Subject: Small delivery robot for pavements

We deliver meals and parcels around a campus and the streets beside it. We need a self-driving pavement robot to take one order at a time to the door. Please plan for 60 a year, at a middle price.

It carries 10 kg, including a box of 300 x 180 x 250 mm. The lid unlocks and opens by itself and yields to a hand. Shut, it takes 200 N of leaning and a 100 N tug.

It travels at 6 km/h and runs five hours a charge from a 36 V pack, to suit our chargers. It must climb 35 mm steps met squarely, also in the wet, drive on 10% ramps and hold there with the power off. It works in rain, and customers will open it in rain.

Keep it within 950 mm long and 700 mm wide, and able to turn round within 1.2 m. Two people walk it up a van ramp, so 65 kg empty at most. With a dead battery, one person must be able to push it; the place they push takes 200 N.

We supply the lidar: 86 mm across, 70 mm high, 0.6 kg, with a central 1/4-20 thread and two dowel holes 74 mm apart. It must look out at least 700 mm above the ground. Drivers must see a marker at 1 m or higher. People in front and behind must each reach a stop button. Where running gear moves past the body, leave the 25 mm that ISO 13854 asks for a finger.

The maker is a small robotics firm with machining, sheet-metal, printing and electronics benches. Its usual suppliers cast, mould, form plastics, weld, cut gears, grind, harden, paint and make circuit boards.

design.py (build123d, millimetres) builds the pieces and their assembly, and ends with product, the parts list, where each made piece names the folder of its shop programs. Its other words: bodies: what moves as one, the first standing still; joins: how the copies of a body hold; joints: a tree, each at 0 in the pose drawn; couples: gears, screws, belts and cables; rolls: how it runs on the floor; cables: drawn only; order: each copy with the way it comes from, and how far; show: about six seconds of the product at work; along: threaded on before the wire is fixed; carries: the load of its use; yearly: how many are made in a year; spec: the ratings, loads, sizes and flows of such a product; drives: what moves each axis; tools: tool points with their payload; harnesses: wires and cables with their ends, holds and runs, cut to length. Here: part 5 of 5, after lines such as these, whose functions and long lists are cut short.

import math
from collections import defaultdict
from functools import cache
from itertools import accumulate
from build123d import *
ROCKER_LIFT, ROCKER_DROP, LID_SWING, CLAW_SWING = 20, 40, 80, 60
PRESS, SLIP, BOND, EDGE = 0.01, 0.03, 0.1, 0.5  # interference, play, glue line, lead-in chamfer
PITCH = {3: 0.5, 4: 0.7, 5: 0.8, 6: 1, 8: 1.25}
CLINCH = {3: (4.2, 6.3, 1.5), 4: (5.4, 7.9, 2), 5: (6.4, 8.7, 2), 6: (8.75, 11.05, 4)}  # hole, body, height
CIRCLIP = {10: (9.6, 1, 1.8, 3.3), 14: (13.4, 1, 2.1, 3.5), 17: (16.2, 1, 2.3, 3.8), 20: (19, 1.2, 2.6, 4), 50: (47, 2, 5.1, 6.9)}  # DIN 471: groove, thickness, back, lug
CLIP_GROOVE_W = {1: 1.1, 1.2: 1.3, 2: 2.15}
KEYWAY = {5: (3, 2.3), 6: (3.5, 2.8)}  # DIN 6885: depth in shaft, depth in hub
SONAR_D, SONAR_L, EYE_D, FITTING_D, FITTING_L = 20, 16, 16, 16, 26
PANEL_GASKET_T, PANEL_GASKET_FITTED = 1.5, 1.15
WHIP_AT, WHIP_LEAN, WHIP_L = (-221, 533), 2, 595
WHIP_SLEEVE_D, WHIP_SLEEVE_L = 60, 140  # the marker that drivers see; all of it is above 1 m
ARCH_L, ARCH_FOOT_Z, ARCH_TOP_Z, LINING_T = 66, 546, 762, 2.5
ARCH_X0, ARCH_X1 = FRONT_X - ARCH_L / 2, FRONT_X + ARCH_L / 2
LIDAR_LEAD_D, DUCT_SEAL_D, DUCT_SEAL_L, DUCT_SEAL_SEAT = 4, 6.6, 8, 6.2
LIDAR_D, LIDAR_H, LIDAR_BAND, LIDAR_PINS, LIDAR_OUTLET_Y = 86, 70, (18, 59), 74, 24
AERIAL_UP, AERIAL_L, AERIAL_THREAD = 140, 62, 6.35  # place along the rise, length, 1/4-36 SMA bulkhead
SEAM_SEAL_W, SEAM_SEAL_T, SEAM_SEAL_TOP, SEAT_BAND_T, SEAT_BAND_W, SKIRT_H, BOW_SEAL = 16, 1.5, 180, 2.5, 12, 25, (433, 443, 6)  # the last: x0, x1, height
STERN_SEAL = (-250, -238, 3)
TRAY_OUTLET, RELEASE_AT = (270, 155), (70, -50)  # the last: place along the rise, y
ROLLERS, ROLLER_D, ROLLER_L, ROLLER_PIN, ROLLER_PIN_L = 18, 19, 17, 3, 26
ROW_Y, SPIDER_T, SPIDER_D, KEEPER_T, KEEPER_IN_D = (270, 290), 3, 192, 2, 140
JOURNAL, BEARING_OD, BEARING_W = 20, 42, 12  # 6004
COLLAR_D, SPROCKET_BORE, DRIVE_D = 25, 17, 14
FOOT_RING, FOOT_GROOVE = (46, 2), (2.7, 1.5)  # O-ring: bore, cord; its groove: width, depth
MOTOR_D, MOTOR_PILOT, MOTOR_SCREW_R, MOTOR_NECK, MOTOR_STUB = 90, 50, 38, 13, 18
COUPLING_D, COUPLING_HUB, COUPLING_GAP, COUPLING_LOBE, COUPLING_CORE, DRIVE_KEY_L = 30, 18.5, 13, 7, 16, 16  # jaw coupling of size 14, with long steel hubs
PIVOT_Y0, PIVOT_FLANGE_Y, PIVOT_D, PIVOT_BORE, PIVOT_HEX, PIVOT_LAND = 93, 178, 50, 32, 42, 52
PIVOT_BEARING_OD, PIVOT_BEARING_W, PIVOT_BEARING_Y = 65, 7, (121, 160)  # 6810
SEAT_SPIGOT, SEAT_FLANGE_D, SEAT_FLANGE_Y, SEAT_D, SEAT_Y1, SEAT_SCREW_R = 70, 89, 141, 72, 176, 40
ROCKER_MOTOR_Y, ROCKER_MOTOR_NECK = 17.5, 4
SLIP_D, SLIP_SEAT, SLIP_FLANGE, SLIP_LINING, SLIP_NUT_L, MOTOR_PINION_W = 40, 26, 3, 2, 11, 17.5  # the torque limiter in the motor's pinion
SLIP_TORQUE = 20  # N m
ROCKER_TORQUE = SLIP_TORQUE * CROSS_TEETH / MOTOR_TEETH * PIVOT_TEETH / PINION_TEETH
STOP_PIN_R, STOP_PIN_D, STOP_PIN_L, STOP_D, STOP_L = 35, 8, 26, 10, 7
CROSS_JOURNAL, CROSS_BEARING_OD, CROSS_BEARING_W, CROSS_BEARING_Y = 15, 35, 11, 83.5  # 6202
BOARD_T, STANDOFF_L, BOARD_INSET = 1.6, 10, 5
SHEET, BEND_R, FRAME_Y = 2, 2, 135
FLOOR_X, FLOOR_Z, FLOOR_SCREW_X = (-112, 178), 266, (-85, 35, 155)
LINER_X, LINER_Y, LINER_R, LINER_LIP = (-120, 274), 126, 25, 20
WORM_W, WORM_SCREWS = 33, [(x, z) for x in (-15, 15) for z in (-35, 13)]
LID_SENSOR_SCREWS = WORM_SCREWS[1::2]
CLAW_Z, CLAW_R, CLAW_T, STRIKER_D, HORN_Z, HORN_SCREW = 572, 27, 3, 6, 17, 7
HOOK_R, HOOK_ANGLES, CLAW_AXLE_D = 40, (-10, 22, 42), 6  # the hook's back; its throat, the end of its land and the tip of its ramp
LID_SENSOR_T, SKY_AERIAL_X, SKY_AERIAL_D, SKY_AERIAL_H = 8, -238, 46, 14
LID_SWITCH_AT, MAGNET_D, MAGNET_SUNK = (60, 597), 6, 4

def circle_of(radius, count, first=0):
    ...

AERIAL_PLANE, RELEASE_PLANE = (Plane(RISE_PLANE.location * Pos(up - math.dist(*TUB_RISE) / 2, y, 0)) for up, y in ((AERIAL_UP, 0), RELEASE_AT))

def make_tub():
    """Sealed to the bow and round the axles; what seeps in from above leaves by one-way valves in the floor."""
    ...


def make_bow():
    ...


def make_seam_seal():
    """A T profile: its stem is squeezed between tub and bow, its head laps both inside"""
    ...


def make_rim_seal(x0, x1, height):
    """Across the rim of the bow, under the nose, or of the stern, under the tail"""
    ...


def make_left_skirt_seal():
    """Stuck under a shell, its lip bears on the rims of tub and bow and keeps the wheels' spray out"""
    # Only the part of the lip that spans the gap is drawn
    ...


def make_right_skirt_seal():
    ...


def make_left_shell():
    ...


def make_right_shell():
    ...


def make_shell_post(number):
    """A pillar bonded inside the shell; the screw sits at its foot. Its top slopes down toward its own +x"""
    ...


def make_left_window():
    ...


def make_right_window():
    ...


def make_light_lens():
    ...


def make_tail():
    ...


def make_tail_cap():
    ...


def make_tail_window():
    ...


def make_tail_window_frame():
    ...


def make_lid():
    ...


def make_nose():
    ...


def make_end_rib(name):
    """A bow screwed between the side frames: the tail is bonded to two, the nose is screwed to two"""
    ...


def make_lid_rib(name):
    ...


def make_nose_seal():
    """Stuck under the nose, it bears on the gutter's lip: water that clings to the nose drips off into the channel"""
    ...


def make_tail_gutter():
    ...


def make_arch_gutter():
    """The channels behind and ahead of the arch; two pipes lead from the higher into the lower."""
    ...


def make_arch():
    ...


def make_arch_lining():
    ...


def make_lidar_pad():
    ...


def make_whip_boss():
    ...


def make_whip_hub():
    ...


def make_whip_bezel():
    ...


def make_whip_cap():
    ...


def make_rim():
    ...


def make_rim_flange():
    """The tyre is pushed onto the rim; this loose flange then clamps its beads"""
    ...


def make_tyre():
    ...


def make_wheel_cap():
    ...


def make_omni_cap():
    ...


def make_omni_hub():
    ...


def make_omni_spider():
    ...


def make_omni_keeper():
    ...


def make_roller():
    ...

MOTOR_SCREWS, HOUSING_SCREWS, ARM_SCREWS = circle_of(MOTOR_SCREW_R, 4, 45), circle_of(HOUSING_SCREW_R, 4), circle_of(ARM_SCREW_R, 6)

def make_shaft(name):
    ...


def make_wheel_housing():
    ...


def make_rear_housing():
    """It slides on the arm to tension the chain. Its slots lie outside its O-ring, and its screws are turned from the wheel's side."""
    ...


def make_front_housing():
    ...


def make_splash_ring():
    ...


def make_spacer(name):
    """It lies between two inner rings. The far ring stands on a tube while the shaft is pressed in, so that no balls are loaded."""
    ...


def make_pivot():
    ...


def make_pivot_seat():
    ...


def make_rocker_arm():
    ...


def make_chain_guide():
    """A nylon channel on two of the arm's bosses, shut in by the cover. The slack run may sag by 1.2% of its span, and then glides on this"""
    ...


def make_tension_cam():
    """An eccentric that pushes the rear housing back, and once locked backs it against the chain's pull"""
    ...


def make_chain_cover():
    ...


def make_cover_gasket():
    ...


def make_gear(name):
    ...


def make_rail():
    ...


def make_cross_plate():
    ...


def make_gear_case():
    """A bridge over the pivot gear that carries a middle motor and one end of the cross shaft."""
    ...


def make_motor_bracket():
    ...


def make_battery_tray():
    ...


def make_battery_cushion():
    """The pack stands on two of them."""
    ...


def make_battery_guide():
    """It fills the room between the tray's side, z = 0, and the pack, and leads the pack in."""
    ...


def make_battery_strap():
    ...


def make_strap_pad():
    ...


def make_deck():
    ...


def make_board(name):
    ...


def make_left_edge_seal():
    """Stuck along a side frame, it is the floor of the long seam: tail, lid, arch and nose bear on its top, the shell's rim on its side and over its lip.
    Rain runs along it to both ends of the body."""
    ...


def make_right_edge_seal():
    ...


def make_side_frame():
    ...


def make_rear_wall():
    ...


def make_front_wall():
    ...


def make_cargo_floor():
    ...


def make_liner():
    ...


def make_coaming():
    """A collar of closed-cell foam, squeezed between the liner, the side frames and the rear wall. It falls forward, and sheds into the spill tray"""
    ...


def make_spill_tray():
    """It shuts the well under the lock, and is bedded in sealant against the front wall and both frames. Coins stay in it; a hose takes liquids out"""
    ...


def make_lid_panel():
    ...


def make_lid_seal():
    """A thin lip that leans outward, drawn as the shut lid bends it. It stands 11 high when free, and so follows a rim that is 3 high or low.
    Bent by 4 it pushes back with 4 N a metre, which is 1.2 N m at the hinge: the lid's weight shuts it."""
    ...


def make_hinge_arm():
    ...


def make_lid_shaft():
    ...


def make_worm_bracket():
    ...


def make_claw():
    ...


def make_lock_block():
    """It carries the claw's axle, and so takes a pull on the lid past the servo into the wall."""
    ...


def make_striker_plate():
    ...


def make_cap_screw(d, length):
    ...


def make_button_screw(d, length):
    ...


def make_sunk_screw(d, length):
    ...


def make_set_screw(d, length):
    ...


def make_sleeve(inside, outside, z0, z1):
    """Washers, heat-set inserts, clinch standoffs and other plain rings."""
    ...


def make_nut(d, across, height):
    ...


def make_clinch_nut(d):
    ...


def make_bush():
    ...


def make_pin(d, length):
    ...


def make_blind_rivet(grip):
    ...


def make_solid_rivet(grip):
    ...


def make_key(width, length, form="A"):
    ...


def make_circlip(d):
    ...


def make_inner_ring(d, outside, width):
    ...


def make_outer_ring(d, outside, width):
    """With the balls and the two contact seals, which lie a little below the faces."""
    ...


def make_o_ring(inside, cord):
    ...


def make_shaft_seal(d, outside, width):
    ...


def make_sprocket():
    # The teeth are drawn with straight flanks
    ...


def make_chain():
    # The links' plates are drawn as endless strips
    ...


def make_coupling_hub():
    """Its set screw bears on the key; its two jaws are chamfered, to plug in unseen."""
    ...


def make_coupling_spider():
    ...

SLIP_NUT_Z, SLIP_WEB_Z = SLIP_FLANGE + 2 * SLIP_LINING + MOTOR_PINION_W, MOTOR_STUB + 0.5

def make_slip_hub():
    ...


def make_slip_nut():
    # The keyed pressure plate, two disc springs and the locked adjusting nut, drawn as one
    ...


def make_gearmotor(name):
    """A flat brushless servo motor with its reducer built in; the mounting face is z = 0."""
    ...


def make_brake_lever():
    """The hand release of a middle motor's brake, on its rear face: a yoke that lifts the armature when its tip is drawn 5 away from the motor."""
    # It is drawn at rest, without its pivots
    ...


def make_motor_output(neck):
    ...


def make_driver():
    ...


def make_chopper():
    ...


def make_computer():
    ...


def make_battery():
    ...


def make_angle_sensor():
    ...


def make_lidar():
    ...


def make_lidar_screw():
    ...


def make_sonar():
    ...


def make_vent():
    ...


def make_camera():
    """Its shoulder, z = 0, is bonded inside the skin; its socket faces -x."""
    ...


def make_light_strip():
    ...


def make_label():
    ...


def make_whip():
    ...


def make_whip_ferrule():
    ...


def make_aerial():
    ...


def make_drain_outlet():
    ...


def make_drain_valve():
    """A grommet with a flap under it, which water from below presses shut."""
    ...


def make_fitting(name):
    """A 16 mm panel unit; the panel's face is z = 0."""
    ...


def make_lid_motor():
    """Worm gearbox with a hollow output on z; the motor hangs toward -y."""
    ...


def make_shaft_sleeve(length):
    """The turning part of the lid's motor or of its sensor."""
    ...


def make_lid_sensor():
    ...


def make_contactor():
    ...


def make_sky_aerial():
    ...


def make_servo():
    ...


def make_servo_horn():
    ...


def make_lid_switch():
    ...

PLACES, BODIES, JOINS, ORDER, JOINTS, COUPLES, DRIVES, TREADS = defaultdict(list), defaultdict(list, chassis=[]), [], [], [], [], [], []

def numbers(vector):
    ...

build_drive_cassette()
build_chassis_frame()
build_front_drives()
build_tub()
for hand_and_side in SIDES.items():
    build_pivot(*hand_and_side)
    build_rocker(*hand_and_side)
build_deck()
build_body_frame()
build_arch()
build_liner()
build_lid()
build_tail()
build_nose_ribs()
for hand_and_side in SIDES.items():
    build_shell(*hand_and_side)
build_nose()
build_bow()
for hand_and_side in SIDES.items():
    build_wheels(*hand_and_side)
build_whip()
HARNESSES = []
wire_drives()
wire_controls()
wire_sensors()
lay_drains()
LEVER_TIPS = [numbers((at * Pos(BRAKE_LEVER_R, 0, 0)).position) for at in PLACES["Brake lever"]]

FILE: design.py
RELEASE_CABLE = [
    {"d": 5, "finish": "black plastic", "through": [["chassis", numbers(RELEASE_PLANE.offset(PANEL_GASKET_FITTED - FITTING_L).origin), numbers(-RELEASE_PLANE.z_dir)],
                                                    ["chassis", [-80, RELEASE_AT[1] + 4, 137], [1, 0.4, 0.15]], ["chassis", LEVER_TIPS[0], [0, 1, 0]]]},
    {"d": 1.5, "finish": "stainless steel", "through": [["chassis", tip, [0, 1, 0]] for tip in LEVER_TIPS]}]


# ================================================================ parts list
ALUMINIUM, SHEET_METAL, STEEL = "aluminium 6061-T6", "aluminium 5052-H32", "alloy steel 42CrMo4"
WHITE, GREY, DARK = "#e9e9ea paint", "#6f6d66 paint", "#2e2e30 paint"
BLACK, TINTED, ANODISED, BLACKENED = "#232325 plastic", "#101012 plastic", "#2e2e30 anodised", "blackened steel"
MIDDLE_MOTOR = "brushless servo gear motor 36 V 200 W, 3000 rpm, planetary 15:1, with encoder and 1.3 N m spring brake with hand release"
FRONT_MOTOR = "brushless servo gear motor 36 V 100 W, 3000 rpm, planetary 15:1, with encoder"
ROCKER_MOTOR = "brushless servo gear motor 36 V 100 W, 3000 rpm, planetary 100:1, with encoder and 1.3 N m spring brake"
LID_MOTOR = "worm gear motor 12 V 7 rpm, 7 N m at stall, 5 N m rated, 58 x 40, hollow output with a 5 N m slip clutch"
LID_SENSOR = "through-shaft absolute angle sensor 5 V, for a 10 mm D shaft, with leads"
SERVO = "lock servo 5 V 1 N m, sealed standard case, with aluminium disc horn"
PIVOT_BEARING = "thin section bearing 50 x 65 x 7, radial, 6.1 kN"
OMNI_ROLLER = "omni wheel roller 19 x 17, 80 Shore A on a nylon core, with its hardened axle 3 x 26, knurled at one end"
LIDAR = "16-beam lidar 12 V 8 W, powered over its Ethernet lead"
SONAR = "ultrasonic range sensor 12 V, LIN, for bonding into a 20 mm hole"
WHIP = "glass-fibre marker whip 595 long, M6 stud"
BUFFER = "buffer bush 5.3 x 10 x 7, steel sleeve with a bonded jacket 0.5 thick"


def made(material, finish):
    return {"material": material, "finish": finish}


def bought(name, finish, grams, **more):
    return {"bought": name, "finish": finish, "grams": grams, **more}


def tapped(d, places, start, end, pitch=None):
    return [{"male": False, "d": d, "pitch": pitch or PITCH[d], "from": [x, y, start], "to": [x, y, end]} for x, y in places]


def threaded(d, pitch, start, end):
    return [{"male": True, "d": d, "pitch": pitch, "from": [0, 0, start], "to": [0, 0, end]}]


def parallel_key(width, length, form="A"):
    return {"bought": "square-ended " * (form == "B") + f"parallel key DIN6885 {form} {width} x {width} x {length}, steel C45", "finish": "steel", "material": "steel C45"}


def circlip(d):
    root, thick = CIRCLIP[d][:2]
    return {"bought": f"shaft circlip DIN 471 {d} x {thick}, groove {root} x {CLIP_GROOVE_W[thick]}", "finish": BLACKENED, "material": "spring steel", "flexible": True}


PANEL_THREAD = threaded(FITTING_D, 1, 0, -12)
HUB_THREAD = [{"male": False, "d": 4, "pitch": PITCH[4], "from": [COUPLING_D / 2, 0, MOTOR_STUB / 2], "to": [DRIVE_D / 2 + KEYWAY[5][1], 0, MOTOR_STUB / 2]}]
PIECES = {
    "Left shell": made("ABS", WHITE),
    "Right shell": made("ABS", WHITE),
    "Lid": made("ABS", WHITE),
    "Nose": made("ABS", WHITE),
    "Tail": made("ABS", GREY),
    "Tail cap": made("ABS", GREY),
    "Tub": made("ABS", DARK),
    "Bow": made("ABS", DARK),
    "Left window": made("PC", TINTED),
    "Right window": made("PC", TINTED),
    "Tail window": made("PC", TINTED),
    "Tail window frame": made("ABS", BLACK),
    "Light lens": made("acrylic", "#a9acb0 plastic"),
    "Arch": made("PETG", WHITE),
    "Arch lining": made("PETG", BLACK),
    "Lidar pad": made(ALUMINIUM, WHITE),
    "Whip boss": made("PA12", WHITE),
    "Whip hub": made(ALUMINIUM, WHITE),
    "Whip cap": made("PC", TINTED),
    "Whip bezel": made("PA12", DARK),
    "Shell post A": made("PA12", BLACK),
    "Shell post B": made("PA12", BLACK),
    "Shell post C": made("PA12", BLACK),
    "Shell post D": made("PA12", BLACK),
    "Shell post E": made("PA12", BLACK),
    "Shell post F": made("PA12", BLACK),
    "Tail upper rib": made("PETG", BLACK),
    "Tail lower rib": made("PETG", BLACK),
    "Nose upper rib": made("PETG", BLACK),
    "Nose lower rib": made("PETG", BLACK),
    "Lid rear rib": made("PETG", BLACK),
    "Lid front rib": made("PETG", BLACK),
    "Lid middle rib": made("PETG", BLACK),
    "Tail gutter": made("PA12", BLACK),
    "Arch gutter": made("PA12", BLACK),
    "Rim": made(ALUMINIUM, ANODISED),
    "Rim flange": made(ALUMINIUM, ANODISED),
    "Wheel cap": made("PA12", WHITE),
    "Omni cap": made("PA12", WHITE),
    "Omni hub": made(ALUMINIUM, ANODISED),
    "Omni spider": made(ALUMINIUM, ANODISED),
    "Omni keeper": made(ALUMINIUM, ANODISED),
    "Rear shaft": made(STEEL, BLACKENED),
    "Middle shaft": made(STEEL, BLACKENED),
    "Front shaft": made(STEEL, BLACKENED),
    "Cross shaft": made(STEEL, BLACKENED),
    "Pivot": made(STEEL, BLACKENED),
    "Wheel housing": made(ALUMINIUM, ANODISED),
    "Front housing": made(ALUMINIUM, ANODISED),
    "Pivot seat": made(ALUMINIUM, ANODISED),
    "Pivot spacer": made(ALUMINIUM, "aluminium"),
    "Rocker arm": made(ALUMINIUM, ANODISED),
    "Splash ring": made("rubber EPDM", "black rubber"),
    "Chain cover": made(ALUMINIUM, ANODISED),
    "Battery cushion": made("rubber EPDM", "black rubber"),
    "Battery guide": made("PETG", BLACK),
    "Strap pad": made("foam", "black rubber"),
    "Cover gasket": made("foam", "black rubber"),
    "Pivot gear": made(STEEL, BLACKENED),
    "Cross pinion": made(STEEL, BLACKENED),
    "Cross gear": made(STEEL, BLACKENED),
    "Motor pinion": made(STEEL, BLACKENED),
    "Rail": made(ALUMINIUM, "aluminium"),
    "Cross plate": made(ALUMINIUM, "aluminium"),
    "Gear case": made(ALUMINIUM, "aluminium"),
    "Motor bracket": made(ALUMINIUM, "aluminium"),
    "Hinge arm": made(ALUMINIUM, "aluminium"),
    "Battery tray": made(SHEET_METAL, "aluminium"),
    "Battery strap": made(SHEET_METAL, "aluminium"),
    "Deck": made(SHEET_METAL, "aluminium"),
    "Side frame": made(SHEET_METAL, "aluminium"),
    "Rear wall": made(SHEET_METAL, "aluminium"),
    "Front wall": made(SHEET_METAL, "aluminium"),
    "Cargo floor": made(SHEET_METAL, "aluminium"),
    "Worm bracket": made(SHEET_METAL, "aluminium"),
    "Power board": made("FR4", "green plastic"),
    "Control board": made("FR4", "green plastic"),
    "Liner": made("HDPE", "light grey plastic"),
    "Lid panel": made("ABS", "light grey plastic"),
    "Lid shaft": made("stainless steel 303", "stainless steel"),
    "Claw": made("stainless steel 304", "stainless steel"),
    "Striker plate": made("stainless steel 304", "stainless steel"),
    "Lock block": made(ALUMINIUM, "aluminium"),
    "Rear housing": made(ALUMINIUM, ANODISED),
    "Wheel spacer": made(ALUMINIUM, "aluminium"),
    "Front spacer": made(ALUMINIUM, "aluminium"),
    "Tension cam": made("stainless steel 304", "stainless steel"),
    "Chain guide": made("PA12", BLACK),
    "Spill tray": made("PA12", BLACK),
    "Coaming": made("foam", "black rubber"),
    "Tyre": bought("foam-filled tyre 200 x 50", "#2b2b2c rubber", 520, material="rubber"),
    "Roller": bought(OMNI_ROLLER, "#2b2b2c rubber", 5, material="PA6"),
    "Roller pin": bought(OMNI_ROLLER, "steel", 1.4, material="steel C45"),
    "Middle motor": bought(MIDDLE_MOTOR, "black paint", 1900, threads=tapped(5, MOTOR_SCREWS, 0, -11)),
    "Middle motor output": bought(MIDDLE_MOTOR, "steel", 65, threads=tapped(5, [(0, 0)], MOTOR_NECK + MOTOR_STUB, MOTOR_NECK + MOTOR_STUB - 12)),
    "Brake lever": bought(MIDDLE_MOTOR, "zinc steel", 35),
    "Release knob": bought("twist-lock pull control for a 16 mm hole, with its Bowden cable", "black plastic", 45, threads=PANEL_THREAD),
    "Front motor": bought(FRONT_MOTOR, "black paint", 1400, threads=tapped(5, MOTOR_SCREWS, 0, -11)),
    "Front motor output": bought(FRONT_MOTOR, "steel", 65, threads=tapped(5, [(0, 0)], MOTOR_NECK + MOTOR_STUB, MOTOR_NECK + MOTOR_STUB - 12)),
    "Rocker motor": bought(ROCKER_MOTOR, "black paint", 1700, threads=tapped(5, MOTOR_SCREWS, 0, -11)),
    "Rocker motor output": bought(ROCKER_MOTOR, "steel", 65, threads=tapped(5, [(0, 0)], ROCKER_MOTOR_NECK + MOTOR_STUB, ROCKER_MOTOR_NECK + MOTOR_STUB - 12)),
    "Coupling hub": bought("jaw coupling hub size 14, steel, long, bore 14 with keyway and M4 set screw hole", "steel", 92, threads=HUB_THREAD),
    "Coupling spider": bought("jaw coupling spider size 14, 98 Shore A, 12.5 N m rated, 25 N m peak", "red plastic", 5, material="TPU"),
    "Slip hub": bought("friction torque limiter 40: bushed hub, bore 14 with keyway", "steel", 95, threads=threaded(SLIP_SEAT, 1.5, SLIP_NUT_Z - SLIP_LINING, SLIP_NUT_Z + SLIP_NUT_L)),
    "Slip lining": bought("friction torque limiter 40: lining", "brown plastic", 3, material="phenolic laminate"),
    "Slip nut": bought(f"friction torque limiter 40: nut with its spring pack, set to {SLIP_TORQUE} N m", "steel", 48, threads=tapped(SLIP_SEAT, [(0, 0)], 6, SLIP_NUT_L, 1.5)),
    "Sprocket": bought("sprocket 05B-2, 16 teeth, bore 17, keyway 5", "steel", 85),
    "Chain": bought("roller chain 05B-2, duplex, 76 pitches", "steel", 220, material="steel"),
    "Wheel bearing outer ring": {"bought": "BEARING 6004"},
    "Wheel bearing inner ring": {"bought": "BEARING 6004"},
    "Cross bearing outer ring": {"bought": "BEARING 6202"},
    "Cross bearing inner ring": {"bought": "BEARING 6202"},
    "Pivot bearing outer ring": bought(PIVOT_BEARING, "steel", 32),
    "Pivot bearing inner ring": bought(PIVOT_BEARING, "steel", 20),
    "Wheel seal": bought("rotary shaft seal 25 x 42 x 7, type A, nbr", "black rubber", 10, material="rubber"),
    "Pivot seal": bought("rotary shaft seal 52 x 65 x 8, type A, nbr", "black rubber", 16, material="rubber"),
    "Rocker stop": bought(BUFFER, "black rubber", 2, material="mild steel S235"),
    "Lid stop": bought(BUFFER, "black rubber", 2, material="mild steel S235"),
    "Battery": bought("lithium-ion battery pack 36 V 20 Ah, with protection board (BMS), thermistor and XT60 socket", "#24507a plastic", 5000),
    "Motor driver": bought("brushless servo driver 20-55 V, 10 A, 20 A peak, CANopen, with encoder input, safe torque off input, and a brake output that has its own supply pin", "black paint", 110),
    "Contactor": bought("sealed DC contactor 50 A, breaks 500 A at 48 V DC, coil 12 V 3 W with leads, M5 studs with nuts", "black plastic", 120),
    "Chopper": bought("braking chopper 44 V, 5.5 A, with its 8 ohm resistor and thermal cut-out in a finned case", "aluminium", 190),
    "Computer": bought("fanless vehicle computer 12 V 20 W, with CAN, a powered Ethernet port, 4G and Wi-Fi modem, satellite receiver and inertial unit", "dark grey paint", 1300),
    "Angle sensor": bought("absolute magnetic angle sensor 5 V, flange type, with leads", "black plastic", 8),
    "Lidar": bought(LIDAR, "aluminium", 600, threads=tapped(6.35, [(0, 0)], 0, 9, 1.27)),
    "Lidar window": bought(LIDAR, "#2f6f8c plastic", 30),
    "Lidar screw": bought("socket screw 1/4-20 x 7/8, low head", "stainless steel", 6, threads=threaded(6.35, 1.27, 0, -22.2)),
    "Sonar": bought(SONAR, WHITE, 12),
    "Tail sonar": bought(SONAR, GREY, 12),
    "Tail vent": bought("membrane breather plug for a 5 mm hole", GREY, 0.2),
    "Camera": bought("wide-angle USB camera 5 V 1 W, with USB-C socket", TINTED, 18),
    "Light strip": bought("LED marker strip 12 V 3 W, with leads", "black plastic", 22),
    "Whip": bought(WHIP, "#4a4a4c plastic", 19),
    "Whip ferrule": bought(WHIP, "stainless steel", 8, threads=threaded(6, 1, 0, -9)),
    "Whip sleeve": bought("marker sleeve 60 x 140, bore 6, soft closed-cell foam in a fluorescent orange reflective cover", "#ff5a14 plastic", 20, material="foam"),
    "Push label": bought("self-adhesive vinyl label 46 x 16, printed: push, don't pull", "#2f7d46 plastic", 0.3),
    "Warning label": bought("self-adhesive vinyl label 46 x 16, printed: don't push", "#f2c230 plastic", 0.3),
    "Aerial": bought("stub aerial 4G, SMA bulkhead", "black plastic", 14, threads=threaded(AERIAL_THREAD, 0.706, 0, -12)),
    "Sky aerial": bought("self-adhesive puck aerial 46 x 14: active GNSS patch on its own ground plane, and Wi-Fi, with two SMA leads", "black plastic", 45),
    "Aerial nut": bought("thin panel nut 1/4-36, hexagon 7.9, 1.8 thick, brass", "brass", 0.3, threads=tapped(AERIAL_THREAD, [(0, 0)], 0, 1.8, 0.706)),
    "Stop button": bought("emergency stop button 16 mm, latching, two normally closed contacts, 48 V 3 A", "red plastic", 22, threads=PANEL_THREAD),
    "Power button": bought("latching push switch 16 mm, 48 V 5 A", "stainless steel", 16, threads=PANEL_THREAD),
    "Charge socket": bought("charging socket 16 mm, 2 shrouded female contacts, 7 A, with cap", "black plastic", 16, threads=PANEL_THREAD),
    "Panel gasket": bought("flat sealing washer 16 x 20 x 1.5, nbr", "black rubber", 0.2, material="rubber"),
    "Nose washer": bought("flat sealing washer 4 x 9 x 1.5, nbr", "black rubber", 0.09, material="rubber"),
    "Panel nut": bought("thin panel nut M16x1, hexagon 19, 2.5 thick, brass", "brass", 2.4, threads=tapped(FITTING_D, [(0, 0)], 0, 2.5, 1)),
    "Lid motor": bought(LID_MOTOR, "zinc steel", 380, threads=tapped(4, WORM_SCREWS, -WORM_W / 2, 8 - WORM_W / 2) + tapped(4, LID_SENSOR_SCREWS, WORM_W / 2, WORM_W / 2 - 8)),
    "Lid motor output": bought(LID_MOTOR, "steel", 30),
    "Lid sensor": bought(LID_SENSOR, "black plastic", 10),
    "Lid sensor rotor": bought(LID_SENSOR, "black plastic", 2),
    "Lock servo": bought(SERVO, "black plastic", 51),
    "Lock servo horn": bought(SERVO, "aluminium", 4, threads=tapped(3, circle_of(HORN_SCREW, 2), HORN_Z, HORN_Z - 4.5)),
    "Lid switch": bought("Hall switch 5 V, 3 mT, flat, self-adhesive, with leads", "black plastic", 3),
    "Hinge bush": bought("flanged plain bush 10 x 12 x 7, flange 18, plastic", "dark grey plastic", 0.6, material="acetal (POM)"),
    "Blind rivet": bought("blind rivet 4 x 8, dome, aluminium, grip 3 to 5", "aluminium", 0.6, set=True),
    "Left edge seal": bought("self-adhesive sponge lip profile 9.5 x 8, 1420 long, for the left frame", "black rubber", 8, material="foam"),
    "Right edge seal": bought("self-adhesive sponge lip profile 9.5 x 8, 1420 long, for the right frame", "black rubber", 8, material="foam"),
    "Lid seal": bought("self-adhesive V lip profile, EPDM 50 Shore A, 11 high, lip 1.2, 1150 long, joined to a frame", "black rubber", 35, material="rubber EPDM"),
    "Seam seal": bought("self-adhesive sponge T profile 16 x 4, 630 long", "black rubber", 9, material="foam"),
    "Bow seal": bought("self-adhesive sponge strip 10 x 6, 279 long", "black rubber", 3, material="foam"),
    "Stern seal": bought("self-adhesive sponge strip 12 x 3, 279 long", "black rubber", 2, material="foam"),
    "Nose seal": bought("self-adhesive sponge strip 8 x 2, 270 long", "black rubber", 1, material="foam"),
    "Duct seal": bought("cable sealing sleeve 4 x 6.6 x 8, silicone", "black rubber", 0.2, material="silicone"),
    "Housing ring": {"bought": "ORING 46x2"},
    "Plain washer M5": {"bought": "ISO7089 M5"},
    "Left skirt seal": bought("self-adhesive sponge lip profile 3 x 25, 690 long, for the left shell", "black rubber", 10, material="foam"),
    "Right skirt seal": bought("self-adhesive sponge lip profile 3 x 25, 690 long, for the right shell", "black rubber", 10, material="foam"),
    "Seat band": bought("self-adhesive sponge strip 12 x 2.5, 290 long", "black rubber", 2, material="foam"),
    "Drain outlet": bought("flanged hose barb for 6 mm bore, ABS, for bonding into a 10 mm hole", "black plastic", 1, material="ABS"),
    "Drain valve": bought("one-way drain grommet for a 10 mm hole, EPDM", "black rubber", 0.6, material="rubber EPDM"),
    "Sealing washer": bought("bonded washer 5.3 x 19, stainless with a vulcanised face, 2.5 thick when tight", "stainless steel", 2.5, material="stainless steel 304"),
    "Lidar washer": bought("flat washer 1/4 inch, 16 x 1.5, stainless", "stainless steel", 2),
    "Wheel washer": bought("large or penny washer M8, 30 x 1.5, black steel", BLACKENED, 8),
    "Washer M5": bought("large or penny washer M5, 20 x 1.2, zinc steel", "zinc steel", 3),
    "Omni rivet": {"bought": "RIVET 4x7"},
    "Dowel 4x12": {"bought": "ISO2338 4x12"},
    "Dowel 5x14": {"bought": "ISO2338 5x14"},
    "Dowel 6x12": {"bought": "ISO2338 6x12"},
    "Stop pin": bought("hardened dowel pin ISO 8734, 8 x 26", "steel", 10.2, material="hardened shaft steel"),
    "Angle magnet": bought("encoder magnet, 6 across and 5 long, magnetised across its diameter", "steel", 1),
    "Sunk screw M4x14": {"bought": "ISO10642 M4x14"},
    "Striker pin": {"bought": "ISO2338 6x28"},
    "Lid magnet": {"bought": "MAGNET 6x15"},
    "Standoff": {"bought": "STANDOFF M3x10"},
    "Nut M3": {"bought": "ISO4032 M3"},
    "Set screw M4x6": {"bought": "ISO4026 M4x6"},
    "Set screw M6x8": {"bought": "ISO4026 M6x8"},
    "Button screw M3x6": {"bought": "ISO7380 M3x6", "finish": BLACKENED},
    "Button screw M3x8": {"bought": "ISO7380 M3x8", "finish": BLACKENED},
    "Button screw M4x8": {"bought": "ISO7380 M4x8", "finish": BLACKENED},
    "Button screw M4x10": {"bought": "ISO7380 M4x10", "finish": BLACKENED},
    "Button screw M4x12": {"bought": "ISO7380 M4x12", "finish": BLACKENED},
    "Button screw M5x12": {"bought": "ISO7380 M5x12", "finish": BLACKENED},
    "Button screw M5x16": {"bought": "ISO7380 M5x16", "finish": BLACKENED},
    "Button screw M6x10": {"bought": "ISO7380 M6x10", "finish": BLACKENED},
    "Button screw M8x16": {"bought": "ISO7380 M8x16", "finish": BLACKENED},
    "Cap screw M4x16": {"bought": "ISO4762 M4x16", "finish": BLACKENED},
    "Cap screw M4x20": {"bought": "ISO4762 M4x20", "finish": BLACKENED},
    "Cap screw M5x12": {"bought": "ISO4762 M5x12", "finish": BLACKENED},
    "Cap screw M5x16": {"bought": "ISO4762 M5x16", "finish": BLACKENED},
    "Cap screw M5x25": {"bought": "ISO4762 M5x25", "finish": BLACKENED},
    "Cap screw M5x40": {"bought": "ISO4762 M5x40", "finish": BLACKENED},
    "Cap screw M6x25": {"bought": "ISO4762 M6x25", "finish": BLACKENED},
    "Circlip 10": circlip(10),
    "Circlip 14": circlip(14),
    "Circlip 17": circlip(17),
    "Circlip 20": circlip(20),
    "Circlip 50": circlip(50),
    "Clinch nut M3": {"bought": "CLINCH M3"},
    "Clinch nut M4": {"bought": "CLINCH M4"},
    "Clinch nut M5": {"bought": "CLINCH M5"},
    "Clinch nut M6": {"bought": "CLINCH M6"},
    "Insert M4": {"bought": "INSERT M4x8"},
    "Insert M5": {"bought": "INSERT M5x10"},
    "Insert M6": {"bought": "INSERT M6x12"},
    "Key 5x16": parallel_key(5, 16),
    "Key 6x20": parallel_key(6, 20),
    "Square key 5x18": parallel_key(5, 18, "B"),
    "Square key 6x16": parallel_key(6, 16, "B"),
}


def placed(shape, piece):
    return [place * shape for place in PLACES[piece]]


if __name__ == "__main__":
    assembly = Compound(children=[
        *placed(make_left_shell(), "Left shell"),  # Left shell
        *placed(make_right_shell(), "Right shell"),  # Right shell
        *placed(make_lid(), "Lid"),  # Lid
        *placed(make_nose(), "Nose"),  # Nose
        *placed(make_tail(), "Tail"),  # Tail
        *placed(make_tail_cap(), "Tail cap"),  # Tail cap
        *placed(make_tub(), "Tub"),  # Tub
        *placed(make_bow(), "Bow"),  # Bow
        *placed(make_left_window(), "Left window"),  # Left window
        *placed(make_right_window(), "Right window"),  # Right window
        *placed(make_tail_window(), "Tail window"),  # Tail window
        *placed(make_tail_window_frame(), "Tail window frame"),  # Tail window frame
        *placed(make_light_lens(), "Light lens"),  # Light lens
        *placed(make_arch(), "Arch"),  # Arch
        *placed(make_arch_lining(), "Arch lining"),  # Arch lining
        *placed(make_lidar_pad(), "Lidar pad"),  # Lidar pad
        *placed(make_whip_boss(), "Whip boss"),  # Whip boss
        *placed(make_whip_hub(), "Whip hub"),  # Whip hub
        *placed(make_whip_cap(), "Whip cap"),  # Whip cap
        *placed(make_whip_bezel(), "Whip bezel"),  # Whip bezel
        *placed(make_shell_post(0), "Shell post A"),  # Shell post A
        *placed(make_shell_post(1), "Shell post B"),  # Shell post B
        *placed(make_shell_post(2), "Shell post C"),  # Shell post C
        *placed(make_shell_post(3), "Shell post D"),  # Shell post D
        *placed(make_shell_post(4), "Shell post E"),  # Shell post E
        *placed(make_shell_post(5), "Shell post F"),  # Shell post F
        *placed(make_end_rib("Tail upper rib"), "Tail upper rib"),  # Tail upper rib
        *placed(make_end_rib("Tail lower rib"), "Tail lower rib"),  # Tail lower rib
        *placed(make_end_rib("Nose upper rib"), "Nose upper rib"),  # Nose upper rib
        *placed(make_end_rib("Nose lower rib"), "Nose lower rib"),  # Nose lower rib
        *placed(make_lid_rib("Lid rear rib"), "Lid rear rib"),  # Lid rear rib
        *placed(make_lid_rib("Lid front rib"), "Lid front rib"),  # Lid front rib
        *placed(make_lid_rib("Lid middle rib"), "Lid middle rib"),  # Lid middle rib
        *placed(make_tail_gutter(), "Tail gutter"),  # Tail gutter
        *placed(make_arch_gutter(), "Arch gutter"),  # Arch gutter
        *placed(make_rim(), "Rim"),  # Rim
        *placed(make_rim_flange(), "Rim flange"),  # Rim flange
        *placed(make_wheel_cap(), "Wheel cap"),  # Wheel cap
        *placed(make_omni_cap(), "Omni cap"),  # Omni cap
        *placed(make_omni_hub(), "Omni hub"),  # Omni hub
        *placed(make_omni_spider(), "Omni spider"),  # Omni spider
        *placed(make_omni_keeper(), "Omni keeper"),  # Omni keeper
        *placed(make_shaft("Rear shaft"), "Rear shaft"),  # Rear shaft
        *placed(make_shaft("Middle shaft"), "Middle shaft"),  # Middle shaft
        *placed(make_shaft("Front shaft"), "Front shaft"),  # Front shaft
        *placed(make_shaft("Cross shaft"), "Cross shaft"),  # Cross shaft
        *placed(make_pivot(), "Pivot"),  # Pivot
        *placed(make_wheel_housing(), "Wheel housing"),  # Wheel housing
        *placed(make_front_housing(), "Front housing"),  # Front housing
        *placed(make_pivot_seat(), "Pivot seat"),  # Pivot seat
        *placed(make_spacer("Pivot spacer"), "Pivot spacer"),  # Pivot spacer
        *placed(make_rocker_arm(), "Rocker arm"),  # Rocker arm
        *placed(make_splash_ring(), "Splash ring"),  # Splash ring
        *placed(make_chain_cover(), "Chain cover"),  # Chain cover
        *placed(make_battery_cushion(), "Battery cushion"),  # Battery cushion
        *placed(make_battery_guide(), "Battery guide"),  # Battery guide
        *placed(make_strap_pad(), "Strap pad"),  # Strap pad
        *placed(make_cover_gasket(), "Cover gasket"),  # Cover gasket
        *placed(make_gear("Pivot gear"), "Pivot gear"),  # Pivot gear
        *placed(make_gear("Cross pinion"), "Cross pinion"),  # Cross pinion
        *placed(make_gear("Cross gear"), "Cross gear"),  # Cross gear
        *placed(make_gear("Motor pinion"), "Motor pinion"),  # Motor pinion
        *placed(make_rail(), "Rail"),  # Rail
        *placed(make_cross_plate(), "Cross plate"),  # Cross plate
        *placed(make_gear_case(), "Gear case"),  # Gear case
        *placed(make_motor_bracket(), "Motor bracket"),  # Motor bracket
        *placed(make_hinge_arm(), "Hinge arm"),  # Hinge arm
        *placed(make_battery_tray(), "Battery tray"),  # Battery tray
        *placed(make_battery_strap(), "Battery strap"),  # Battery strap
        *placed(make_deck(), "Deck"),  # Deck
        *placed(make_side_frame(), "Side frame"),  # Side frame
        *placed(make_rear_wall(), "Rear wall"),  # Rear wall
        *placed(make_front_wall(), "Front wall"),  # Front wall
        *placed(make_cargo_floor(), "Cargo floor"),  # Cargo floor
        *placed(make_worm_bracket(), "Worm bracket"),  # Worm bracket
        *placed(make_board("Power board"), "Power board"),  # Power board
        *placed(make_board("Control board"), "Control board"),  # Control board
        *placed(make_liner(), "Liner"),  # Liner
        *placed(make_lid_panel(), "Lid panel"),  # Lid panel
        *placed(make_lid_shaft(), "Lid shaft"),  # Lid shaft
        *placed(make_claw(), "Claw"),  # Claw
        *placed(make_striker_plate(), "Striker plate"),  # Striker plate
        *placed(make_lock_block(), "Lock block"),  # Lock block
        *placed(make_rear_housing(), "Rear housing"),  # Rear housing
        *placed(make_spacer("Wheel spacer"), "Wheel spacer"),  # Wheel spacer
        *placed(make_spacer("Front spacer"), "Front spacer"),  # Front spacer
        *placed(make_tension_cam(), "Tension cam"),  # Tension cam
        *placed(make_chain_guide(), "Chain guide"),  # Chain guide
        *placed(make_spill_tray(), "Spill tray"),  # Spill tray
        *placed(make_coaming(), "Coaming"),  # Coaming
        *placed(make_tyre(), "Tyre"),  # Tyre
        *placed(make_roller(), "Roller"),  # Roller
        *placed(make_pin(ROLLER_PIN, ROLLER_PIN_L), "Roller pin"),  # Roller pin
        *placed(make_gearmotor("Middle motor"), "Middle motor"),  # Middle motor
        *placed(make_motor_output(MOTOR_NECK), "Middle motor output"),  # Middle motor output
        *placed(make_brake_lever(), "Brake lever"),  # Brake lever
        *placed(make_fitting("Release knob"), "Release knob"),  # Release knob
        *placed(make_gearmotor("Front motor"), "Front motor"),  # Front motor
        *placed(make_motor_output(MOTOR_NECK), "Front motor output"),  # Front motor output
        *placed(make_gearmotor("Rocker motor"), "Rocker motor"),  # Rocker motor
        *placed(make_motor_output(ROCKER_MOTOR_NECK), "Rocker motor output"),  # Rocker motor output
        *placed(make_coupling_hub(), "Coupling hub"),  # Coupling hub
        *placed(make_coupling_spider(), "Coupling spider"),  # Coupling spider
        *placed(make_slip_hub(), "Slip hub"),  # Slip hub
        *placed(make_sleeve(SLIP_SEAT + 0.2, SLIP_D, 0, SLIP_LINING), "Slip lining"),  # Slip lining
        *placed(make_slip_nut(), "Slip nut"),  # Slip nut
        *placed(make_sprocket(), "Sprocket"),  # Sprocket
        *placed(make_chain(), "Chain"),  # Chain
        *placed(make_outer_ring(JOURNAL, BEARING_OD, BEARING_W), "Wheel bearing outer ring"),  # Wheel bearing outer ring
        *placed(make_inner_ring(JOURNAL, BEARING_OD, BEARING_W), "Wheel bearing inner ring"),  # Wheel bearing inner ring
        *placed(make_outer_ring(CROSS_JOURNAL, CROSS_BEARING_OD, CROSS_BEARING_W), "Cross bearing outer ring"),  # Cross bearing outer ring
        *placed(make_inner_ring(CROSS_JOURNAL, CROSS_BEARING_OD, CROSS_BEARING_W), "Cross bearing inner ring"),  # Cross bearing inner ring
        *placed(make_outer_ring(PIVOT_D, PIVOT_BEARING_OD, PIVOT_BEARING_W), "Pivot bearing outer ring"),  # Pivot bearing outer ring
        *placed(make_inner_ring(PIVOT_D, PIVOT_BEARING_OD, PIVOT_BEARING_W), "Pivot bearing inner ring"),  # Pivot bearing inner ring
        *placed(make_shaft_seal(COLLAR_D, BEARING_OD, 7), "Wheel seal"),  # Wheel seal
        *placed(make_shaft_seal(PIVOT_LAND, PIVOT_BEARING_OD, 8), "Pivot seal"),  # Pivot seal
        *placed(make_sleeve(5.3, STOP_D, 0, STOP_L), "Rocker stop"),  # Rocker stop
        *placed(make_sleeve(5.3, STOP_D, 0, STOP_L), "Lid stop"),  # Lid stop
        *placed(make_battery(), "Battery"),  # Battery
        *placed(make_driver(), "Motor driver"),  # Motor driver
        *placed(make_contactor(), "Contactor"),  # Contactor
        *placed(make_chopper(), "Chopper"),  # Chopper
        *placed(make_computer(), "Computer"),  # Computer
        *placed(make_angle_sensor(), "Angle sensor"),  # Angle sensor
        *placed(make_lidar(), "Lidar"),  # Lidar
        *placed(make_sleeve(LIDAR_D - 6, LIDAR_D - 1, *LIDAR_BAND), "Lidar window"),  # Lidar window
        *placed(make_lidar_screw(), "Lidar screw"),  # Lidar screw
        *placed(make_sonar(), "Sonar"),  # Sonar
        *placed(make_sonar(), "Tail sonar"),  # Tail sonar
        *placed(make_vent(), "Tail vent"),  # Tail vent
        *placed(make_camera(), "Camera"),  # Camera
        *placed(make_light_strip(), "Light strip"),  # Light strip
        *placed(make_whip(), "Whip"),  # Whip
        *placed(make_whip_ferrule(), "Whip ferrule"),  # Whip ferrule
        *placed(make_sleeve(6 + 2 * BOND, WHIP_SLEEVE_D, WHIP_L - WHIP_SLEEVE_L, WHIP_L), "Whip sleeve"),  # Whip sleeve
        *placed(make_label(), "Push label"),  # Push label
        *placed(make_label(), "Warning label"),  # Warning label
        *placed(make_aerial(), "Aerial"),  # Aerial
        *placed(make_sky_aerial(), "Sky aerial"),  # Sky aerial
        *placed(make_nut(AERIAL_THREAD, 7.9, 1.8), "Aerial nut"),  # Aerial nut
        *placed(make_fitting("Stop button"), "Stop button"),  # Stop button
        *placed(make_fitting("Power button"), "Power button"),  # Power button
        *placed(make_fitting("Charge socket"), "Charge socket"),  # Charge socket
        *placed(make_sleeve(FITTING_D, 20, 0, PANEL_GASKET_T), "Panel gasket"),  # Panel gasket
        *placed(make_sleeve(4, 9, 0, PANEL_GASKET_T), "Nose washer"),  # Nose washer
        *placed(make_nut(FITTING_D, 19, 2.5), "Panel nut"),  # Panel nut
        *placed(make_lid_motor(), "Lid motor"),  # Lid motor
        *placed(make_shaft_sleeve(WORM_W), "Lid motor output"),  # Lid motor output
        *placed(make_lid_sensor(), "Lid sensor"),  # Lid sensor
        *placed(make_shaft_sleeve(LID_SENSOR_T - 1), "Lid sensor rotor"),  # Lid sensor rotor
        *placed(make_servo(), "Lock servo"),  # Lock servo
        *placed(make_servo_horn(), "Lock servo horn"),  # Lock servo horn
        *placed(make_lid_switch(), "Lid switch"),  # Lid switch
        *placed(make_bush(), "Hinge bush"),  # Hinge bush
        *placed(make_blind_rivet(2 * SHEET), "Blind rivet"),  # Blind rivet
        *placed(make_left_edge_seal(), "Left edge seal"),  # Left edge seal
        *placed(make_right_edge_seal(), "Right edge seal"),  # Right edge seal
        *placed(make_lid_seal(), "Lid seal"),  # Lid seal
        *placed(make_seam_seal(), "Seam seal"),  # Seam seal

        *placed(make_rim_seal(*BOW_SEAL), "Bow seal"),  # Bow seal
        *placed(make_rim_seal(*STERN_SEAL), "Stern seal"),  # Stern seal
        *placed(make_nose_seal(), "Nose seal"),  # Nose seal
        *placed(make_sleeve(LIDAR_LEAD_D, DUCT_SEAL_D, -DUCT_SEAL_L, 0), "Duct seal"),  # Duct seal
        *placed(make_o_ring(*FOOT_RING), "Housing ring"),  # Housing ring
        *placed(make_sleeve(5.3, 10, 0, 1), "Plain washer M5"),  # Plain washer M5
        *placed(make_left_skirt_seal(), "Left skirt seal"),  # Left skirt seal
        *placed(make_right_skirt_seal(), "Right skirt seal"),  # Right skirt seal
        *placed(make_sleeve(SEAT_FLANGE_D, SEAT_FLANGE_D + 2 * SEAT_BAND_T, -SEAT_BAND_W, 0), "Seat band"),  # Seat band
        *placed(make_drain_outlet(), "Drain outlet"),  # Drain outlet
        *placed(make_drain_valve(), "Drain valve"),  # Drain valve
        *placed(make_sleeve(5.3, 19, 0, 2.5), "Sealing washer"),  # Sealing washer
        *placed(make_sleeve(6.6, 16, 0, 1.5), "Lidar washer"),  # Lidar washer
        *placed(make_sleeve(8.4, 30, 0, 1.5), "Wheel washer"),  # Wheel washer
        *placed(make_sleeve(5.3, 20, 0, 1.2), "Washer M5"),  # Washer M5
        *placed(make_solid_rivet(SPIDER_T + 2 * KEEPER_T), "Omni rivet"),  # Omni rivet
        *placed(make_pin(4, 12), "Dowel 4x12"),  # Dowel 4x12
        *placed(make_pin(5, 14), "Dowel 5x14"),  # Dowel 5x14
        *placed(make_pin(CLAW_AXLE_D, 12), "Dowel 6x12"),  # Dowel 6x12
        *placed(make_pin(STOP_PIN_D, STOP_PIN_L), "Stop pin"),  # Stop pin
        *placed(make_pin(MAGNET_D, 5), "Angle magnet"),  # Angle magnet
        *placed(make_sunk_screw(4, 14), "Sunk screw M4x14"),  # Sunk screw M4x14
        *placed(make_pin(STRIKER_D, 28), "Striker pin"),  # Striker pin
        *placed(make_pin(MAGNET_D, 15), "Lid magnet"),  # Lid magnet
        *placed(make_sleeve(3, CLINCH[3][0], 0, STANDOFF_L), "Standoff"),  # Standoff
        *placed(make_nut(3, 5.5, 2.4), "Nut M3"),  # Nut M3
        *placed(make_set_screw(4, 6), "Set screw M4x6"),  # Set screw M4x6
        *placed(make_set_screw(6, 8), "Set screw M6x8"),  # Set screw M6x8
        *placed(make_button_screw(3, 6), "Button screw M3x6"),  # Button screw M3x6
        *placed(make_button_screw(3, 8), "Button screw M3x8"),  # Button screw M3x8
        *placed(make_button_screw(4, 8), "Button screw M4x8"),  # Button screw M4x8
        *placed(make_button_screw(4, 10), "Button screw M4x10"),  # Button screw M4x10
        *placed(make_button_screw(4, 12), "Button screw M4x12"),  # Button screw M4x12
        *placed(make_button_screw(5, 12), "Button screw M5x12"),  # Button screw M5x12
        *placed(make_button_screw(5, 16), "Button screw M5x16"),  # Button screw M5x16
        *placed(make_button_screw(6, 10), "Button screw M6x10"),  # Button screw M6x10
        *placed(make_button_screw(8, 16), "Button screw M8x16"),  # Button screw M8x16
        *placed(make_cap_screw(4, 16), "Cap screw M4x16"),  # Cap screw M4x16
        *placed(make_cap_screw(4, 20), "Cap screw M4x20"),  # Cap screw M4x20
        *placed(make_cap_screw(5, 12), "Cap screw M5x12"),  # Cap screw M5x12
        *placed(make_cap_screw(5, 16), "Cap screw M5x16"),  # Cap screw M5x16
        *placed(make_cap_screw(5, 25), "Cap screw M5x25"),  # Cap screw M5x25
        *placed(make_cap_screw(5, 40), "Cap screw M5x40"),  # Cap screw M5x40
        *placed(make_cap_screw(6, 25), "Cap screw M6x25"),  # Cap screw M6x25
        *placed(make_circlip(10), "Circlip 10"),  # Circlip 10
        *placed(make_circlip(14), "Circlip 14"),  # Circlip 14
        *placed(make_circlip(17), "Circlip 17"),  # Circlip 17
        *placed(make_circlip(20), "Circlip 20"),  # Circlip 20
        *placed(make_circlip(50), "Circlip 50"),  # Circlip 50
        *placed(make_clinch_nut(3), "Clinch nut M3"),  # Clinch nut M3
        *placed(make_clinch_nut(4), "Clinch nut M4"),  # Clinch nut M4
        *placed(make_clinch_nut(5), "Clinch nut M5"),  # Clinch nut M5
        *placed(make_clinch_nut(6), "Clinch nut M6"),  # Clinch nut M6
        *placed(make_sleeve(4, 5, -8, 0), "Insert M4"),  # Insert M4
        *placed(make_sleeve(5, 6, -10, 0), "Insert M5"),  # Insert M5
        *placed(make_sleeve(6, 7, -12, 0), "Insert M6"),  # Insert M6
        *placed(make_key(5, 16), "Key 5x16"),  # Key 5x16
        *placed(make_key(6, 20), "Key 6x20"),  # Key 6x20
        *placed(make_key(5, 18, "B"), "Square key 5x18"),  # Square key 5x18
        *placed(make_key(6, 16, "B"), "Square key 6x16"),  # Square key 6x16
    ])

product = {
    "name": "Six-wheeled delivery robot",
    "yearly": 60,
    "pieces": {name: entry if "bought" in entry else {"folder": name.lower().replace(" ", "_"), **entry} for name, entry in PIECES.items()},
    "bodies": dict(BODIES),
    "joins": JOINS,
    "joints": JOINTS,
    "couples": COUPLES,
    "drives": DRIVES,
    "tools": [{"on": "Liner-1", "at": [sum(LINER_X) / 2, 0, FLOOR_Z + 100], "payload_kg": 10}],
    "rolls": {"along": [1, 0, 0], "wheels": TREADS},
    "carries": [{"on": ["Liner-1"], "newtons": 100}],
    "harnesses": HARNESSES,
    "cables": RELEASE_CABLE,
    "order": ORDER,
    "show": [{"move": {"roll": 600}, "seconds": 2},
             {"move": {"left rocker": ROCKER_LIFT}, "seconds": 1},
             {"move": {"left rocker": 0}, "seconds": 1},
             {"move": {"claw": CLAW_SWING}, "seconds": 0.3},
             {"move": {"lid": LID_SWING}, "seconds": 2},
             {"move": {"lid": 0}, "seconds": 2},
             {"move": {"claw": 0}, "seconds": 0.3}],
    "spec": {"grams": 50000, "volts": 36, "run_hours": 5,
             "loads": [{"on": "Arch-1", "newtons": 200, "way": [-1, 0, 0], "at": [ARCH_X1, 0, ARCH_TOP_Z - 5]}, {"on": "Lid-1", "newtons": 200, "way": [0, 0, -1]},
                       {"joint": "left rocker", "newton_metres": ROCKER_TORQUE}]},
}
